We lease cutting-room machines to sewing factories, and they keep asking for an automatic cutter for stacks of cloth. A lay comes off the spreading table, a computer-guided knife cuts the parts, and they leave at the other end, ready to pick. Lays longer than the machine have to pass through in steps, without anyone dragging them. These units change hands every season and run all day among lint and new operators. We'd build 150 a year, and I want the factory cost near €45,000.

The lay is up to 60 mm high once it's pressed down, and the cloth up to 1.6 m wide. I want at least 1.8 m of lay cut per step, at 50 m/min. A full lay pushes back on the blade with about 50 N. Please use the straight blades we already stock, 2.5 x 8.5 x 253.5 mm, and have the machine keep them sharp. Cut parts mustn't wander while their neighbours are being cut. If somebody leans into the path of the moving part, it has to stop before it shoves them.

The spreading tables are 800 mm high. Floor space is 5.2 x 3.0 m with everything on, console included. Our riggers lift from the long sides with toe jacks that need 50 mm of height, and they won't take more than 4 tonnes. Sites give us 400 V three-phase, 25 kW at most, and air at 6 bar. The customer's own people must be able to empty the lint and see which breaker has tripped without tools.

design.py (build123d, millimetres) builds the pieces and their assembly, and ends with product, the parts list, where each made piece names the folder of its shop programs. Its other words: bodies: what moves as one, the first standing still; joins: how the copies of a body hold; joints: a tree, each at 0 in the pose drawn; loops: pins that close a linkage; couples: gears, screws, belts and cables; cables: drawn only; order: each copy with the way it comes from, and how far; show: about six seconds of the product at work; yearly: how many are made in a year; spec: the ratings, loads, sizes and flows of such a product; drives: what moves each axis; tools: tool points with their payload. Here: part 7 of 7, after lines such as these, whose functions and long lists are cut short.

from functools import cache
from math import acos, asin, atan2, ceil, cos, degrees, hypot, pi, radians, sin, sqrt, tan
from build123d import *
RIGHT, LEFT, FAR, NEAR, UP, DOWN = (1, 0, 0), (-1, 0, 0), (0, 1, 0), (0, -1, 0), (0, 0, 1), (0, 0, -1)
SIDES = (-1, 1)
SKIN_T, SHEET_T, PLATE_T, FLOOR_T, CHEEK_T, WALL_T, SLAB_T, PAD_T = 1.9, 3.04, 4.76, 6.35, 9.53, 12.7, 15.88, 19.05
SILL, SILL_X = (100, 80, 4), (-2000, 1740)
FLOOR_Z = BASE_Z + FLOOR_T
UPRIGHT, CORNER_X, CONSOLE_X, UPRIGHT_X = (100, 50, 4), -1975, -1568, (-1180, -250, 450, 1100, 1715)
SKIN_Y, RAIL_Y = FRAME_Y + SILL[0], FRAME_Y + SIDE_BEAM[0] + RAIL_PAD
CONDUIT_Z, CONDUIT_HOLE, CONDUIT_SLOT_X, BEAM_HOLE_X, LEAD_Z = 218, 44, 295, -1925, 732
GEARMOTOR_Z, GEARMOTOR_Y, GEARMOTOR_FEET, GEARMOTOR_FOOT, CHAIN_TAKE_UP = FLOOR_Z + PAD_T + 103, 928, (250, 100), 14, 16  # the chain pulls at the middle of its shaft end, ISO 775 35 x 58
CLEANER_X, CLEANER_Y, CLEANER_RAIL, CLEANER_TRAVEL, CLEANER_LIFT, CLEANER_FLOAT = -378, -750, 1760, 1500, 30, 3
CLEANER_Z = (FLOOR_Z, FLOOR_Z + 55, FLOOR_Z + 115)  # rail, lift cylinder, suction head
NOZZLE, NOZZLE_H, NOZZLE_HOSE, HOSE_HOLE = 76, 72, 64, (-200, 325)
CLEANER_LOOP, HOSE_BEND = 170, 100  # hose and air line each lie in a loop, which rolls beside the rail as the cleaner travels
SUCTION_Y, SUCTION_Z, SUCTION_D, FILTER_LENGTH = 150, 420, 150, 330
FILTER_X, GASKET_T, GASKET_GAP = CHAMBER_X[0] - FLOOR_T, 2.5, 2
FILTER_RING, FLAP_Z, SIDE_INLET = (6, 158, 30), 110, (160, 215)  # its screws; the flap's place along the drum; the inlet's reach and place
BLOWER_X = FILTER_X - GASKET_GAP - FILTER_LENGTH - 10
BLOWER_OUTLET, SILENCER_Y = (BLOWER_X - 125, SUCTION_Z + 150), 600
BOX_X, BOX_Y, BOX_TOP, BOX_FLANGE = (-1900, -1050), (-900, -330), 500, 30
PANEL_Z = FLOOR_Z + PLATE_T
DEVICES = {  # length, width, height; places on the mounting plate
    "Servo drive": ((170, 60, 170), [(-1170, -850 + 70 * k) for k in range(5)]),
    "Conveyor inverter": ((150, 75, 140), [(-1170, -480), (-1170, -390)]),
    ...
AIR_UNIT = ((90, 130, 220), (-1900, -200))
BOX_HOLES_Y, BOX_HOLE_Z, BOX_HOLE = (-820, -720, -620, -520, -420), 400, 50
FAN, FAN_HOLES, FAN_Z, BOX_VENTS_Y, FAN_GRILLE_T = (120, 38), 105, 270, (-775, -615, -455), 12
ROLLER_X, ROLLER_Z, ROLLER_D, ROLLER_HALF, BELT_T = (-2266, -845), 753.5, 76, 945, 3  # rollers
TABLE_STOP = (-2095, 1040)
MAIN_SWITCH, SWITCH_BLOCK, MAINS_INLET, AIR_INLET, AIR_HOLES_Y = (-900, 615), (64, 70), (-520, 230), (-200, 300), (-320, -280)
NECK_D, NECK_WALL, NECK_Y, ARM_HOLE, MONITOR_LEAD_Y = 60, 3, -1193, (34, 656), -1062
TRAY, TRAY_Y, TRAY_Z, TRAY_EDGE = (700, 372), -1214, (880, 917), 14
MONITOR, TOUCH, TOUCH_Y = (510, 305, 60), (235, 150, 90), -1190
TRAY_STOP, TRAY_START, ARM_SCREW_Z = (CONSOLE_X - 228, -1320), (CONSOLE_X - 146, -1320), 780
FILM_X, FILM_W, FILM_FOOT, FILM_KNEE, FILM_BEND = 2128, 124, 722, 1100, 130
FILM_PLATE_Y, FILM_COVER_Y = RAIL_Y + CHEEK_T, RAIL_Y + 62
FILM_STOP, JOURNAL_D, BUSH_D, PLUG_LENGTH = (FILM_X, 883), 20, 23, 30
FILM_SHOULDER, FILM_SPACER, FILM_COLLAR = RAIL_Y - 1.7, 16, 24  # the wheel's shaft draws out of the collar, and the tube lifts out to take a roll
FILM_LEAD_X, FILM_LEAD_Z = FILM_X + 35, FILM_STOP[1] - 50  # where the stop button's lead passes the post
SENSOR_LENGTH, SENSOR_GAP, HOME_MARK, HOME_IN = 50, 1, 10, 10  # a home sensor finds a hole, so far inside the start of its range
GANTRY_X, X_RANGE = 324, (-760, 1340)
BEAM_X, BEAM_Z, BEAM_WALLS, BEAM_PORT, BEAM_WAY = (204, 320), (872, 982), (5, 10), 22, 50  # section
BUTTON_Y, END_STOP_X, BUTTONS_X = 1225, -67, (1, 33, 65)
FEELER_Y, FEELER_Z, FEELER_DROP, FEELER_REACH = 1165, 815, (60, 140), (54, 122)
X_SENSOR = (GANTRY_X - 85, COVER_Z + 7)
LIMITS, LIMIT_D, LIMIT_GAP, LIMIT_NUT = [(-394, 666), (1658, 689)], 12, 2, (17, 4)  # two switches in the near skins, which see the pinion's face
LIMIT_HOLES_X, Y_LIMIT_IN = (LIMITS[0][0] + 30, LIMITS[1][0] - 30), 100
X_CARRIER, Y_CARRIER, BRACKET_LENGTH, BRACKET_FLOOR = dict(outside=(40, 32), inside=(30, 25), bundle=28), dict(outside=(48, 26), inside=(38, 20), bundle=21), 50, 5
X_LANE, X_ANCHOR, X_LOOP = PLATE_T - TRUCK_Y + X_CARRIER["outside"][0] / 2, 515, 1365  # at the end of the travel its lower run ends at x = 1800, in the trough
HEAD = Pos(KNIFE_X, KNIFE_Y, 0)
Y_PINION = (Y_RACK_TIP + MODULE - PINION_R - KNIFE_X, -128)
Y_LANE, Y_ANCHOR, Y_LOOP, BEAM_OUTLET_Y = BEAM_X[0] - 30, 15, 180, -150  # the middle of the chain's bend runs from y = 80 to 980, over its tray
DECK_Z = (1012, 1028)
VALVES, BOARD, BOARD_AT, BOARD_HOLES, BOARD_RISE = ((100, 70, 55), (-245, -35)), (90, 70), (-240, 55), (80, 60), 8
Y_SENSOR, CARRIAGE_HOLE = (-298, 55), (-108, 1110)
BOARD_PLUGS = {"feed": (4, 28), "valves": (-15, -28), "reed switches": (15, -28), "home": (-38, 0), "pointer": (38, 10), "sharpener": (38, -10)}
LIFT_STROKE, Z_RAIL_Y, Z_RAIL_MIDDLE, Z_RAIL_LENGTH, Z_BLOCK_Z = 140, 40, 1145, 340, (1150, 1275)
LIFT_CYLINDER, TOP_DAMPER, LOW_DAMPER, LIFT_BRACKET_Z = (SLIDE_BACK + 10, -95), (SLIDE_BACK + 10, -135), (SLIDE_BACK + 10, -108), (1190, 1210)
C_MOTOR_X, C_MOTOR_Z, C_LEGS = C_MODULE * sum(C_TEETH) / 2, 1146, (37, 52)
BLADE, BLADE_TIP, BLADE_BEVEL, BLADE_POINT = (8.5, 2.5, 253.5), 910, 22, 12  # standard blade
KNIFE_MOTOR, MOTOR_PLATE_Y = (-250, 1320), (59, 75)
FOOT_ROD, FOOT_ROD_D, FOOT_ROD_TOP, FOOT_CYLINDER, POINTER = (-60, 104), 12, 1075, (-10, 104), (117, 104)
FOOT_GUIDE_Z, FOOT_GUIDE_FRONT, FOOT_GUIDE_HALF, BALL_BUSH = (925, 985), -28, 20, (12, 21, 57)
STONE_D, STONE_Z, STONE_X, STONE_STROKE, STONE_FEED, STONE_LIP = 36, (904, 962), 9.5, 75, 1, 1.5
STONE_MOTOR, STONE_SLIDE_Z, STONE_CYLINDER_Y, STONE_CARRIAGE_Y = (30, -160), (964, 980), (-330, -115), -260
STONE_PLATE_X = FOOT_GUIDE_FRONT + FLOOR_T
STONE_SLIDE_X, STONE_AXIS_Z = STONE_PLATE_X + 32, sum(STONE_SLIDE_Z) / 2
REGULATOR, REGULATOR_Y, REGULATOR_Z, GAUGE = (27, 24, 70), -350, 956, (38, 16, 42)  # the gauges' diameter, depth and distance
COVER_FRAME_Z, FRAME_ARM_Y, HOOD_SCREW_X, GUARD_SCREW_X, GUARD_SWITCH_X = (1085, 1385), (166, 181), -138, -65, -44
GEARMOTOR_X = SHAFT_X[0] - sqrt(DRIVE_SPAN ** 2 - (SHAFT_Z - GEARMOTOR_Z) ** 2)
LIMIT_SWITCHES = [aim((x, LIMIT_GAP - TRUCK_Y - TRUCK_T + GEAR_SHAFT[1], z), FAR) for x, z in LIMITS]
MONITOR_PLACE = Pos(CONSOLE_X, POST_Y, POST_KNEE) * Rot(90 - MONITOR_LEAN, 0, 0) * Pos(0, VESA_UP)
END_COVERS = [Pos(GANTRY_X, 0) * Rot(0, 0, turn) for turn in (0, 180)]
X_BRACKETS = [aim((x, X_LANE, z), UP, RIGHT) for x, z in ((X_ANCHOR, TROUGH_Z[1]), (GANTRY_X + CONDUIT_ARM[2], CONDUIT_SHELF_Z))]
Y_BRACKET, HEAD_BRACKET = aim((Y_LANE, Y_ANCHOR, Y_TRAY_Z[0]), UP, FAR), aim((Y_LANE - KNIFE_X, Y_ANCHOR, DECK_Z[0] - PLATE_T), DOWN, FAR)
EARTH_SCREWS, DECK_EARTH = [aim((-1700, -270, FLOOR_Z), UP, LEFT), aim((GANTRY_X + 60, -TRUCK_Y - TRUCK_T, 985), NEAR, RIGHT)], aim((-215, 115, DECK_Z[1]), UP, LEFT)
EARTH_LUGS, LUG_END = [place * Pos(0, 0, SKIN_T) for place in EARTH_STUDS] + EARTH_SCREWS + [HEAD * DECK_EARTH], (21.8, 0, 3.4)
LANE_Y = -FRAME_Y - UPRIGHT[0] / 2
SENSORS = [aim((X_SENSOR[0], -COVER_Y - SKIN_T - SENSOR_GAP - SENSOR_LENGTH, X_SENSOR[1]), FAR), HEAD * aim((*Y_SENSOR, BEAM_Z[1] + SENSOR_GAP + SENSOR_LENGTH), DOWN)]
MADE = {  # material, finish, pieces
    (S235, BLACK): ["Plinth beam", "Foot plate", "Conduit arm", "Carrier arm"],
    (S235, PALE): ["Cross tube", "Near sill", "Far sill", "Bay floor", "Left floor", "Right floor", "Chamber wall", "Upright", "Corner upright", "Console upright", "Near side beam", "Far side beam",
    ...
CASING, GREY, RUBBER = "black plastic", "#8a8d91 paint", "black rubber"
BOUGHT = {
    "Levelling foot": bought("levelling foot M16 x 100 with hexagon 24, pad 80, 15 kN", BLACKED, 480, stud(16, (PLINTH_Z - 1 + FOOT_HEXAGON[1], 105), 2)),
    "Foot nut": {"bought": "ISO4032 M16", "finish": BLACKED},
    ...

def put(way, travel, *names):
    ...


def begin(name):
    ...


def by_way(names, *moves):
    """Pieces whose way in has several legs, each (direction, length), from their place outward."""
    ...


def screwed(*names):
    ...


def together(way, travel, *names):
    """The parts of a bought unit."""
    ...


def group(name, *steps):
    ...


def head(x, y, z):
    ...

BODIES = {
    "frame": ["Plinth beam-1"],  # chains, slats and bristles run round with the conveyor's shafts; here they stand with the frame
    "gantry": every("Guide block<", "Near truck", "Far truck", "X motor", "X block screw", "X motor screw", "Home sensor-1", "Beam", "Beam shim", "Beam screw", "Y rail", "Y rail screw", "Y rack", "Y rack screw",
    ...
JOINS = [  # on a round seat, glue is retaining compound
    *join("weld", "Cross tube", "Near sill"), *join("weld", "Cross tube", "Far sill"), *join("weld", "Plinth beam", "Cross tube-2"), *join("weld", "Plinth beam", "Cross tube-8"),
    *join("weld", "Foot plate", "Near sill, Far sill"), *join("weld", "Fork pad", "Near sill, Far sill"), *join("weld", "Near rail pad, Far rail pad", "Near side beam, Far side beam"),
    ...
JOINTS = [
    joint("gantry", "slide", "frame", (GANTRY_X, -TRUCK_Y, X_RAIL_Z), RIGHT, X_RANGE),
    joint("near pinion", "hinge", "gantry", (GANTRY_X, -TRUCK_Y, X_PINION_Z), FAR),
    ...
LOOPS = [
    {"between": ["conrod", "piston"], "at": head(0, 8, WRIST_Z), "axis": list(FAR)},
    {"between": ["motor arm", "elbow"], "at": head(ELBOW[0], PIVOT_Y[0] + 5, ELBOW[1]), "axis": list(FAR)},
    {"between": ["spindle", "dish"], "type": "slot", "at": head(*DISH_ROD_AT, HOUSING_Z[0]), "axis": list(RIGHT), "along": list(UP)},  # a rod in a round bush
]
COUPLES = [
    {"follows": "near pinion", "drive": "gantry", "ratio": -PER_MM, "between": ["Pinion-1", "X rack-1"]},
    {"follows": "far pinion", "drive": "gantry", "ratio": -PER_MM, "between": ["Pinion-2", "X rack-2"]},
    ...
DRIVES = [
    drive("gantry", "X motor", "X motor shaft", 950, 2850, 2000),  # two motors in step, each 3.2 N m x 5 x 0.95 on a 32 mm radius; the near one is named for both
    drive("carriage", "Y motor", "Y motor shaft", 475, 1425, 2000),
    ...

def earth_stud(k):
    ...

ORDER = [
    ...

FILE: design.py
    *by_way("@film bar", (NEAR, FILM_SPACER), (UP, 200)), *put(UP, 100, "Film spacer"), *put(NEAR, 160, "Film shaft", "Hand wheel"), *screwed("Hand wheel grub"),
    # the console, and the end panel
    *group("tray", begin("Tray"), put(DOWN, 80, "Tray boss"), together(UP, 20, "Touch panel", "Touch screen"), screwed("Touch panel screw"), put(UP, 30, "Stop button-1", "Start button"), put(DOWN, 50, "Stop contacts-1", "Button contacts-11")),
    *group("console", begin("Arm wrap"), put(FAR, 200, "Arm flange"), put(LEFT, 20, "Arm cheek-1"), put(RIGHT, 20, "Arm cheek-2"), put(UP, 100, "Neck", "Tray pan"), put(FAR, 200, "Monitor post"),
           put(UP, 100, "Conduit grommet-3", "@tray"), screwed("Tray screw", "Arm screw"), together(MONITOR_PLACE.z_axis.direction, 60, "Monitor", "Monitor screen"), screwed("Monitor screw")),
    *put(NEAR, 150, "@console"), *screwed("Console bolt"), *put(UP, 100, "Keyboard"),
    *group("end panel", begin("End panel"), put(LEFT, 30, "Main switch", "Mains gland", "Air inlet grommet"), put(RIGHT, 30, "Main switch block", "Gland nut"), earth_stud(1)),
    *put(LEFT, 350, "@end panel"), *screwed("End panel screw"),
]


def cable(d, *route, finish=RUBBER):
    """A cable along corners, each on the body named before it, bent to a radius of 3.2 diameters or to the corner's own."""
    body, corners_on = "frame", []
    for item in route:
        if isinstance(item, str):
            body = item
        else:
            corners_on.append((body, Vector(item[:3]), item[3] if len(item) == 4 else 3.2 * d))
    ways = [(b[1] - a[1]).normalized() for a, b in zip(corners_on, corners_on[1:])]
    through = []
    for (body, at, radius), before, after in zip(corners_on, ways[:1] + ways, ways + ways[-1:]):
        back = radius * tan(radians(before.get_angle(after)) / 2)
        stations = [(at - before * back, before), (at + after * back, after)][:1 + (back > 0.5)]
        through += [[body, [round(v, 1) for v in point], [round(v, 3) for v in way]] for point, way in stations]
    return {"d": d, "finish": finish, "through": through}


def head_cable(d, *route, **finish):
    return cable(d, "carriage", *[item if isinstance(item, str) else head(*item) for item in route], **finish)


def terminal(name, k=0, along_x=0):
    size, places = DEVICES[name]
    return places[k][0] + along_x, places[k][1], PANEL_Z + size[2]


def above(point, z):
    return *point[:2], z


def jumper(d, a, b, z):
    return cable(d, a, above(a, z), above(b, z), b)


def out_of_box(start, hole, dy=0, dz=0):
    """From a terminal up and out through a hole in the right end of the control box."""
    return start, above(start, BOX_HOLE_Z + dz), (BOX_X[1] - 35, BOX_HOLES_Y[hole] + dy, BOX_HOLE_Z + dz)


def plug(name):
    return BOARD_AT[0] + BOARD_PLUGS[name][0], BOARD_AT[1] + BOARD_PLUGS[name][1], DECK_Z[1] + BOARD_RISE + 1.6


def in_bracket(place, carrier, along_it):
    """The middle of the bundle that lies in an energy chain's end bracket."""
    return tuple((place * Pos(along_it * BRACKET_LENGTH / 2, 0, BRACKET_FLOOR + carrier["bundle"] / 2)).position)


def chain_end(place, carrier):
    return tuple((place * Pos(BRACKET_LENGTH / 2, 0, carrier["outside"][1] / 2)).position)


def y_rise(z):
    """Out of the head's bracket, and up into the hood."""
    x, y, low = Y_CONDUIT_END
    return Y_CONDUIT_END, (x, -15, low), (x + 10, -50, low), (x + 10, -50, z)


def lug(k):
    return tuple((EARTH_LUGS[k] * Pos(*LUG_END)).position)


def earth_wire(d, along_rail, z, *route):
    start = terminal("Terminal block", 0, along_rail)
    return cable(d, start, above(start, z), *route, finish=EARTH)


AIR, EARTH = "blue plastic", "#9ab52a plastic"
BEAM_MIDDLE, VALVE_TOP = (sum(BEAM_X) / 2, sum(BEAM_Z) / 2), DECK_Z[1] + VALVES[0][2]
X_CONDUIT, X_CONDUIT_END, Y_CONDUIT_END = (BOX_X[1] - 20, BOX_HOLES_Y[0], BOX_HOLE_Z), in_bracket(X_BRACKETS[1], X_CARRIER, 1), in_bracket(HEAD_BRACKET, Y_CARRIER, 1)
X_CHAIN, Y_CHAIN = [chain_end(place, X_CARRIER) for place in X_BRACKETS], [chain_end(place, Y_CARRIER) for place in (Y_BRACKET, HEAD * HEAD_BRACKET)]
Y_BEND = (Y_CHAIN[1][2] - Y_CHAIN[0][2]) / 2 - 0.1
HOSE_END = (FILTER_X - GASKET_GAP - SIDE_INLET[1], SUCTION_Y - SIDE_INLET[0], HOSE_HOLE[1])
CONSOLE_WAY = lambda dx, dz: [(-990 + dz, BOX_HOLES_Y[1] + dx, BOX_HOLE_Z + dz), (-990 + dz, BOX_HOLES_Y[1] + dx, ARM_HOLE[1] + dz), (CONSOLE_X + ARM_HOLE[0] + dx, BOX_HOLES_Y[1] + dx, ARM_HOLE[1] + dz),
                              (CONSOLE_X + ARM_HOLE[0] + dx, NECK_Y, ARM_HOLE[1] + dz), (CONSOLE_X + dx, NECK_Y - dz, 760)]
# Supply: 400 V, three phases and earth, 50 A, through the gland and the main switch to the terminal rail with its breakers.
#   400 V, 30 A: blower inverter -> blower.
#   400 V, 20 A, through both contactors: five servo drives (near X, far X, Y, C, knife; 14 A peak each), whose hybrid cables carry
#     power and encoder through the X chain, those of the head on through the Y chain; two inverters -> gear motor, drum motor.
#   560 V DC link of the X and Y drives -> brake chopper -> braking resistor, which takes the 330 J of a stop from full speed.
#   24 V, 20 A, from the power supply: controller, computer, monitor, touch panel, safety relay, the drives' logic, three fans, air unit, filter flap, pressure sensor, X home sensor, limit switches, push buttons,
#     and 3 A for the head board, which switches the four valve coils, the sharpener motor and the pointer and passes on the Y home sensor and the reed switches.
#   Stops, category 1: six stop buttons, four feelers and the guard switch lie in both channels of the safety relay. Its instant contacts order safe stop 1: the drives brake at their peak force.
#     The 115 kg gantry stands within 110 mm from 2 m/s, inside the long feelers' reach; toward the short feelers it is held to 1.2 m/s, and stands within 47 mm. The head stands within 96 mm.
#     After 0.3 s the delayed contacts take the torque off, drop the contactors, cut the head board's feed and vent the air unit; the dynamic brakes short the motors then, or if the mains fail.
#     The lift's valve shuts both ports, so that the knife stays where it is; the blower runs on and holds the lay.
#   Limits: an axis that passes a limit switch (X) or limit mark (Y) at more than creeping speed is stopped in the same way, at the latest on its buffers.
#   Earth: from the earth bar to a point of its own on frame, control box, lid, end panel, gantry and carriage; each motor has an earth core in its cable.
#   Air, 6 bar: air unit -> cleaner; and through both chains to the valve manifold -> lift cylinder, and by two regulators with gauges -> foot and sharpener cylinders.
CABLES = [
    cable(22, (SILL_X[0] - 34, *MAINS_INLET), (-1924, *MAINS_INLET, 67), (-1924, MAINS_INLET[0], MAIN_SWITCH[1]), (-1950, MAIN_SWITCH[0] + SWITCH_BLOCK[0] / 2, MAIN_SWITCH[1])),
    cable(22, (-1965, MAIN_SWITCH[0], MAIN_SWITCH[1] - SWITCH_BLOCK[0] / 2), (-1965, BOX_HOLES_Y[0], BOX_HOLE_Z), above(terminal("Terminal block", 0, -40), BOX_HOLE_Z), terminal("Terminal block", 0, -40)),
    earth_wire(5, -55, BOX_HOLE_Z, (-1860, BOX_HOLES_Y[2], BOX_HOLE_Z), (-1960, BOX_HOLES_Y[2], BOX_HOLE_Z), (-1995, -720, lug(0)[2]), lug(0)),
    earth_wire(5, -20, lug(1)[2], (-1780, lug(1)[1] - 1, lug(1)[2]), lug(1)), earth_wire(5, 30, 420, (-1725, lug(2)[1], lug(2)[2] - 1), lug(2)),
    earth_wire(6, -50, BOX_HOLE_Z, (-1860, BOX_HOLES_Y[4] - 10, BOX_HOLE_Z), (-1935, BOX_HOLES_Y[4] - 10, BOX_HOLE_Z), (-1935, -283, 300), (-1935, -283, 162), (-1780, -272, 159), lug(3)),
    earth_wire(4, 55, 450, (X_CONDUIT[0] - 160, *X_CONDUIT[1:]), X_CONDUIT),
    jumper(12, terminal("Terminal block", 0, 45), terminal("Blower inverter", 0, -80), 430), jumper(10, terminal("Terminal block", 0, 15), terminal("Contactor", 1, 15), 320),
    jumper(10, terminal("Contactor", 1, -15), terminal("Contactor", 0, -15), 300), jumper(6, terminal("Terminal block", 0, -10), terminal("Power supply", 0, -10), 345),
    *[jumper(6, terminal("Contactor", 0, 15), terminal(name, k, -55), 375) for name in ("Servo drive", "Conveyor inverter") for k in range(len(DEVICES[name][1]))],
    *[jumper(5, terminal("Power supply", 0, 25), terminal(name, 0, -25), 315) for name in ("Safety relay", "Motion controller", "Computer")],
    *[cable(3, terminal("Power supply", 0, -40), above(terminal("Power supply", 0, -40), 360), (BOX_X[0] + 20, y, 360), (BOX_X[0] + 20, y, FAN_Z + FAN[0] / 2)) for y in BOX_VENTS_Y],
    jumper(4, terminal("Safety relay", 0, 0), terminal("Contactor", 0, 0), 300), jumper(5, terminal("Computer", 0, 0), terminal("Motion controller", 0, 0), 270),
    *[jumper(4, terminal("Safety relay", 0, 12), terminal("Servo drive", k, 15), 355) for k in range(5)],
    *[jumper(6, terminal("Braking resistor", 0, 60), terminal("Servo drive", k, 40), 440) for k in range(3)],
    *[jumper(5, terminal("Motion controller", 0, 25), terminal(name, k, -35), 390) for name in ("Servo drive", "Conveyor inverter", "Blower inverter") for k in range(len(DEVICES[name][1]))],
    *[cable(8, terminal("Servo drive", k, -10), above(terminal("Servo drive", k, -10), BOX_HOLE_Z), (X_CONDUIT[0] - 40, *X_CONDUIT[1:]), X_CONDUIT) for k in range(5)],
    *[cable(7, start, above(start, 420), (X_CONDUIT[0] - 140, *X_CONDUIT[1:]), X_CONDUIT) for start in (terminal("Motion controller", 0, 50), terminal("Safety relay", 0, 25))],
    cable(16, terminal("Blower inverter", 0, 60), above(terminal("Blower inverter", 0, 60), 440), (-1120, BOX_HOLES_Y[4] + 8, BOX_HOLE_Z), (-970, BOX_HOLES_Y[4] + 8, BOX_HOLE_Z), (-970, -200, 480),
          (BLOWER_X - 370, -200, 600), (BLOWER_X - 370, SUCTION_Y - 70, 600)),
    cable(10, *out_of_box(terminal("Conveyor inverter", 0, 0), 3), (-900, BOX_HOLES_Y[3], BOX_HOLE_Z), (-900, -400, 660), (-900, GEARMOTOR_Y, 660), (GEARMOTOR_X - 245, GEARMOTOR_Y, 660), (GEARMOTOR_X - 245, GEARMOTOR_Y, GEARMOTOR_Z + 215)),
    cable(8, *out_of_box(terminal("Conveyor inverter", 1, 0), 4, -10), (ROLLER_X[1], BOX_HOLES_Y[4] - 10, BOX_HOLE_Z), (ROLLER_X[1], -956, 560), (ROLLER_X[1], -956, ROLLER_Z - 12.5)),
    cable(4, *out_of_box(terminal("Motion controller", 0, 70), 2, 8), (-860, BOX_HOLES_Y[2] + 8, BOX_HOLE_Z), (-860, -SUCTION_Y, SUCTION_Z), (FILTER_X - 50, -SUCTION_Y, SUCTION_Z)),
    cable(5, *out_of_box(terminal("Motion controller", 0, 80), 2, -8), (-875, BOX_HOLES_Y[2] - 8, BOX_HOLE_Z), (-875, -200, SUCTION_Z), (-875, SUCTION_Y - 190, SUCTION_Z)),
    cable(5, terminal("Motion controller", 0, -60), above(terminal("Motion controller", 0, -60), BOX_HOLE_Z), (-1860, BOX_HOLES_Y[4], BOX_HOLE_Z), (-1950, BOX_HOLES_Y[4], BOX_HOLE_Z), (-1920, AIR_UNIT[1][1], 440),
          (-1920, AIR_UNIT[1][1], FLOOR_Z + AIR_UNIT[0][2])),
    # console
    cable(5, *out_of_box(terminal("Computer", 0, 40), 1, -4, 2), *CONSOLE_WAY(-4, 2), (CONSOLE_X - 2, TOUCH_Y, TRAY_Z[1])),
    cable(6, *out_of_box(terminal("Computer", 0, 70), 1, 4, 2), *CONSOLE_WAY(4, 2), (CONSOLE_X + 4, NECK_Y, 888), (CONSOLE_X, MONITOR_LEAD_Y, 888), (CONSOLE_X, MONITOR_LEAD_Y, 960), (CONSOLE_X, -1042, 1081)),
    cable(4, *out_of_box(terminal("Safety relay", 0, 35), 1, 0, -5), *CONSOLE_WAY(0, -5), (CONSOLE_X - 4, NECK_Y + 5, 880), (TRAY_STOP[0] + 60, TRAY_STOP[1], 880), (TRAY_STOP[0] + 15, TRAY_STOP[1], 880)),
    cable(3, (TRAY_STOP[0] + 15, TRAY_STOP[1], 892), (TRAY_START[0] - 12, TRAY_START[1], 892)),
    # stop buttons of table and film holder, through the side beams
    *[cable(4, terminal("Safety relay", 0, -35), above(terminal("Safety relay", 0, -35), BOX_HOLE_Z), (-1870, BOX_HOLES_Y[1] + 5 * s, BOX_HOLE_Z), (BEAM_HOLE_X, BOX_HOLES_Y[1] + 5 * s, BOX_HOLE_Z),
            (BEAM_HOLE_X, BOX_HOLES_Y[1] + 5 * s, 680), (BEAM_HOLE_X, s * (TABLE_STOP[1] + 4), 680), (BEAM_HOLE_X, s * (TABLE_STOP[1] + 4), 765), (TABLE_STOP[0] + 15, s * TABLE_STOP[1], 765)) for s in SIDES],
    cable(4, (TABLE_STOP[0] + 15, -TABLE_STOP[1], 756), (-1990, -TABLE_STOP[1], LEAD_Z), (FILM_LEAD_X, -TABLE_STOP[1], LEAD_Z), (FILM_LEAD_X, 14 - RAIL_Y, LEAD_Z), (FILM_LEAD_X, 14 - RAIL_Y, FILM_LEAD_Z),
          (FILM_LEAD_X, -FILM_PLATE_Y - 22, FILM_LEAD_Z), (FILM_X + 9, -FILM_PLATE_Y - 22, FILM_STOP[1] - 12)),
    *[cable(3, (x, switch.position.Y + SENSOR_LENGTH, z), (x, -1015, z), (hole, -1015, z), (hole, -TABLE_STOP[1], z), (hole, -TABLE_STOP[1], 742), (BEAM_HOLE_X + 5, 4 - TABLE_STOP[1], 742), (BEAM_HOLE_X + 5, 4 - TABLE_STOP[1], 672),
            (BEAM_HOLE_X + 5, BOX_HOLES_Y[1], 672), (BEAM_HOLE_X + 5, BOX_HOLES_Y[1], BOX_HOLE_Z + 8), above(terminal("Safety relay", 0, -20), BOX_HOLE_Z + 8), terminal("Safety relay", 0, -20))
      for (x, z), switch, hole in zip(LIMITS, LIMIT_SWITCHES, LIMIT_HOLES_X)],
    # air, and the cleaner's wire-coil hose
    cable(12, (SILL_X[0] - 10, *AIR_INLET), (AIR_UNIT[1][0] - 45, *AIR_INLET), finish=AIR),
    cable(8, (AIR_UNIT[1][0] + 45, AIR_UNIT[1][1] - 50, 320), (-1000, AIR_UNIT[1][1] - 50, 320), (-1000, -760, 320), (-985, -800, 385), finish=AIR),
    *[cable(6, (AIR_UNIT[1][0] + 45, AIR_UNIT[1][1] - 30 + 20 * k, CONDUIT_Z), (-900, AIR_UNIT[1][1] - 30 + 20 * k, CONDUIT_Z), (-820, y, CONDUIT_Z), *tail, finish=AIR) for k, (y, tail) in enumerate(zip(AIR_HOLES_Y, (
        [(-520, AIR_HOLES_Y[0], CONDUIT_Z), (-520, -860, 170), (CLEANER_X - 20, -860, 170)],
        [(-600, AIR_HOLES_Y[1], CONDUIT_Z), (-600, CLEANER_LOOP, CONDUIT_Z, 60), (-470, CLEANER_LOOP, CONDUIT_Z, 60), "cleaner", (-470, CLEANER_Y, 235), (CLEANER_X - 20, CLEANER_Y, 235)])))],
    cable(NOZZLE_HOSE - 6, "cleaner head", (CLEANER_X, CLEANER_Y + NOZZLE / 2 + 30, CLEANER_Z[2] + 38), "frame", (CLEANER_X, CLEANER_LOOP, HOSE_HOLE[1], HOSE_BEND - 1),
          (CLEANER_X - 2 * HOSE_BEND, CLEANER_LOOP, HOSE_HOLE[1], HOSE_BEND - 1), (CLEANER_X - 2 * HOSE_BEND, *HOSE_HOLE, 1.5 * HOSE_BEND), (HOSE_END[0], *HOSE_HOLE), HOSE_END),
    # to the trough, and the X chain, whose links bend both ways; both energy chains are drawn round, at their outside height
    cable(X_CARRIER["bundle"], X_CONDUIT, (-920, X_CONDUIT[1], BOX_HOLE_Z), (-920, LANE_Y, CONDUIT_Z), (CONDUIT_SLOT_X - 110, LANE_Y, CONDUIT_Z), (CONDUIT_SLOT_X + 55, X_LANE, CONDUIT_Z + 1), in_bracket(X_BRACKETS[0], X_CARRIER, 1)),
    cable(X_CARRIER["outside"][1], X_CHAIN[0], (X_LOOP, X_LANE, X_CHAIN[0][2], 97), (X_LOOP, X_LANE, 413, 97), "gantry", (GANTRY_X + 350, X_LANE, 413, 97), (GANTRY_X + 350, X_LANE, X_CHAIN[1][2], 144), X_CHAIN[1]),
    cable(8, "gantry", X_CONDUIT_END, (GANTRY_X + 70, X_LANE, 690), (GANTRY_X + 70, -1214, 690), (GANTRY_X + 85, -1214, 903), (GANTRY_X + 33, -1214, 903)),
    cable(8, "gantry", X_CONDUIT_END, (GANTRY_X + 80, X_LANE, 698), (GANTRY_X + 80, -1180, 698), (GANTRY_X + 95, -1190, 945), (BEAM_MIDDLE[0] + 14, -1180, 945), (BEAM_MIDDLE[0] + 14, -1130, BEAM_MIDDLE[1] + 6),
          (BEAM_MIDDLE[0] + 14, 1150, BEAM_MIDDLE[1] + 6), (BEAM_MIDDLE[0] - 10, 1214, 903), (GANTRY_X - 33, 1214, 903)),
    cable(Y_CARRIER["bundle"], "gantry", X_CONDUIT_END, (GANTRY_X + 71, X_LANE, 674, 63), (GANTRY_X + 71, -1206, 678, 63), (GANTRY_X + 98, -1250, 800), (GANTRY_X + 95, -1264, 940, 63), (BEAM_MIDDLE[0] - 4, -1264, 940, 63),
          (BEAM_MIDDLE[0] - 4, -1190, BEAM_MIDDLE[1]), (BEAM_MIDDLE[0] - 4, BEAM_OUTLET_Y - 55, BEAM_MIDDLE[1]), (Y_LANE, BEAM_OUTLET_Y + 35, BEAM_MIDDLE[1]), (Y_LANE, BEAM_OUTLET_Y + 95, in_bracket(Y_BRACKET, Y_CARRIER, 1)[2]),
          in_bracket(Y_BRACKET, Y_CARRIER, 1)),
    cable(4, "gantry", X_CONDUIT_END, (GANTRY_X + 84, X_LANE, 686), (GANTRY_X + 84, -1155, 686), (GANTRY_X + 100, -1155, 955), (GANTRY_X + BUTTONS_X[2], -BUTTON_Y + 4, 955), (GANTRY_X + BUTTONS_X[2], -BUTTON_Y + 4, 975)),
    cable(4, "gantry", X_CONDUIT_END, (GANTRY_X + 86, X_LANE, 676), (GANTRY_X + 86, -1146, 676), (GANTRY_X + 108, -1146, 800), (GANTRY_X + 108, -1143, lug(4)[2]), lug(4), finish=EARTH),
    cable(4, "gantry", (GANTRY_X + END_STOP_X, -BUTTON_Y + 20, 975), (BEAM_MIDDLE[0] + 4, -1165, 975), (BEAM_MIDDLE[0] + 4, -1165, BEAM_MIDDLE[1] + 16), (BEAM_MIDDLE[0] + 4, 1165, BEAM_MIDDLE[1] + 16),
          (GANTRY_X - BUTTONS_X[2], 1165, 985), (GANTRY_X - BUTTONS_X[2], BUTTON_Y - 15, 985)),
    *[cable(3, "gantry", *[tuple((cover * Pos(*point)).position) for point in route]) for cover in END_COVERS for route in (
        *[[(a, -BUTTON_Y + 4, 975), (a, -BUTTON_Y + 4, 960), (b, -BUTTON_Y + 4, 960), (b, -BUTTON_Y + 4, 975)] for a, b in zip(BUTTONS_X, BUTTONS_X[1:])],
        [(BUTTONS_X[0], -BUTTON_Y + 4, 975), (BUTTONS_X[0], -BUTTON_Y + 4, 950), (END_STOP_X, -BUTTON_Y + 5, 950), (END_STOP_X, -BUTTON_Y + 5, 963)],
        *[[(x, -BUTTON_Y + 16, 982), (x, -FEELER_Y - 20, 982), (s * 108, -FEELER_Y, 940), (s * 108, -FEELER_Y, FEELER_Z + 12)] for x, s in ((END_STOP_X, -1), (BUTTONS_X[2], 1))])],
    cable(3, "gantry", (X_SENSOR[0], SENSORS[0].position.Y - 4, X_SENSOR[1]), (X_SENSOR[0], -1205, X_SENSOR[1]), (X_SENSOR[0] - 5, -1205, 950), (GANTRY_X + END_STOP_X - 8, -BUTTON_Y + 10, 964)),
    # the Y chain, and on from its end under the deck
    cable(Y_CARRIER["outside"][1], "gantry", Y_CHAIN[0], (Y_LANE, Y_LOOP + Y_BEND, Y_CHAIN[0][2], Y_BEND), (Y_LANE, Y_LOOP + Y_BEND, Y_CHAIN[1][2], Y_BEND), "carriage", Y_CHAIN[1]),
    head_cable(4, *y_rise(1095), (-285, DECK_EARTH.position.Y, 1095), (-285, DECK_EARTH.position.Y, 1033), tuple((DECK_EARTH * Pos(*LUG_END)).position), finish=EARTH),
    head_cable(3, *y_rise(1109), (-190, 10, 1109), (-190, CARRIAGE_HOLE[0], 1109), (-137, CARRIAGE_HOLE[0], 1109), (-137, -158, 1109), (GUARD_SWITCH_X, -153, 1109), (GUARD_SWITCH_X, -153, COVER_FRAME_Z[0] + 4)),
    head_cable(8, *y_rise(1125), (-255, -40, 1125), (-255, -40, 1270), (-252, Y_PINION[1] + 34, 1270)),
    head_cable(8, *y_rise(1115), (-268, 20, 1115), (-268, 20, KNIFE_MOTOR[1] - 40)),
    head_cable(8, *y_rise(1108), (-268, 118, 1108), (-30, 128, 1108), "lift", (C_MOTOR_X, 128, 1254), (C_MOTOR_X, 25, 1254)),
    head_cable(7, *y_rise(1110), above(plug("feed"), 1110), plug("feed")),
    head_cable(6, *y_rise(1112), (-275, -35, 1112), (-275, -35, VALVE_TOP), finish=AIR),
    head_cable(4, (-212, -29, VALVE_TOP), (-212, -29, 1121), (-190, CARRIAGE_HOLE[0], 1121), (-137, CARRIAGE_HOLE[0], 1121), (-137, -160, 1121), (-125, -160, 1020), (-42, -160, 1020), (-42, -160, 940), (-42, REGULATOR_Y, 940),
               (STONE_PLATE_X, REGULATOR_Y, 940), finish=AIR),
    head_cable(4, plug("valves"), above(plug("valves"), 1100), (-255, -35, 1100), (-255, -35, VALVE_TOP)),
    head_cable(3, plug("home"), above(plug("home"), 1072), (*Y_SENSOR, 1072), (*Y_SENSOR, BEAM_Z[1] + SENSOR_GAP + SENSOR_LENGTH + 4)),
    head_cable(3, plug("pointer"), above(plug("pointer"), 1062), (-202, 140, 1062), (POINTER[0], 140, 1040), (*POINTER, 1000), (*POINTER, FOOT_GUIDE_Z[0] - SLAB_T + 40)),
    head_cable(3, plug("reed switches"), above(plug("reed switches"), 1130), (-200, -130, 1180), (-200, -135, 1330), (-113, -135, 1330), (-113, LIFT_CYLINDER[1] - 17, 1330)),
    head_cable(4, plug("sharpener"), above(plug("sharpener"), 1102), (-190, CARRIAGE_HOLE[0], 1102), (-137, CARRIAGE_HOLE[0], 1102), (-137, -158, 1102), (-137, -158, 915), "sharpener", (-40, STONE_MOTOR[1], 915),
               (STONE_MOTOR[0] - 18, STONE_MOTOR[1], 915)),
    head_cable(6, (-225, -45, VALVE_TOP), (-225, -45, 1125), (-192, -80, 1150), (-192, -148, 1290), (-113, -148, 1290), (-113, -140, 1228), (-113, LIFT_CYLINDER[1] - 19, 1228), finish=AIR),
    head_cable(6, (-235, -45, VALVE_TOP), (-235, -45, 1150), (-198, -100, 1230), (-198, -100, 1422), (LIFT_CYLINDER[0] - 19, LIFT_CYLINDER[1], 1422), finish=AIR),
    *[head_cable(4, (-225 + 10 * k, -25, VALVE_TOP), (-225 + 10 * k, -25, 1099), (-215 + 10 * k, 145, 1099), (FOOT_CYLINDER[0], 145 - 8 * k, 1099), (FOOT_CYLINDER[0], 145 - 8 * k, z), (FOOT_CYLINDER[0], FOOT_CYLINDER[1] + 9.6, z), finish=AIR)
      for k, z in enumerate((932, 1062))],
    *[head_cable(4, (-212, -45 + 8 * k, VALVE_TOP), (-212, -45 + 8 * k, 1116), (-190, CARRIAGE_HOLE[0] + 5 * s, 1116), (-137, CARRIAGE_HOLE[0] + 5 * s, 1116), (-137, -156 + 2 * s, 1116), (-130, -157, 1030 + 4 * s),
                 (-10, -142 + 6 * s, 1030 + 4 * s), (-10, -142 + 6 * s, STONE_AXIS_Z + 15), finish=AIR) for k, s in enumerate(SIDES)],
]

product = {
    "name": "Automatic multi-ply fabric cutter",
    "yearly": 150,
    "pieces": {**{name: {"folder": name.lower().replace(" ", "_"), "material": material, "finish": finish} for (material, finish), names in MADE.items() for name in names}, **BOUGHT},
    "bodies": BODIES,
    "joins": JOINS,
    "joints": JOINTS,
    "loops": LOOPS,
    "couples": COUPLES,
    "drives": DRIVES,
    "tools": [{"on": "Blade-1", "at": head(0, 0, BLADE_TIP), "payload_kg": 5}],
    "cables": CABLES,
    "order": ORDER,
    "show": [
        {"move": {"gantry": -560, "carriage": 150}, "seconds": 0.8},
        {"move": {"foot": -20, "lift": -LIFT_STROKE, "crank": 720}, "seconds": 0.5},
        {"move": {"gantry": 910, "crank": 2880}, "seconds": 1.3, "steady": True},
        {"move": {"lift": -40, "crank": 3240}, "seconds": 0.3},
        {"move": {"spindle": 90}, "seconds": 0.2},
        {"move": {"lift": -LIFT_STROKE, "crank": 3600}, "seconds": 0.3},
        {"move": {"carriage": 1300, "crank": 5040}, "seconds": 1, "steady": True},
        {"move": {"foot": 0, "lift": 0, "crank": 5760}, "seconds": 0.5},
        {"move": {"spindle": 0, "cleaner head": CLEANER_LIFT}, "seconds": 0.4},
        {"move": {"sharpener": STONE_STROKE - STONE_FEED - 0.05, "column": 1440, "cleaner": 120}, "seconds": 0.5},
        {"move": {"sharpener": 0, "cleaner head": 0}, "seconds": 0.4},
        {"move": {"gantry": 0, "carriage": 0, "conveyor": 45, "drum": 300, "cleaner": 0}, "seconds": 1.2},
    ],
    "spec": {"grams": 3000000, "volts": 400, "watts": 22000, "mates": [["Monitor post-1", "VESA 100"]],
             "flows": [{"of": "air", "bar": 0.25, "in": [FILTER_X - 20, SUCTION_Y, SUCTION_Z], "out": [BLOWER_OUTLET[0], SILENCER_Y - 110, BLOWER_OUTLET[1]], "bore": 100}]},  # the 0.25 bar are suction
}
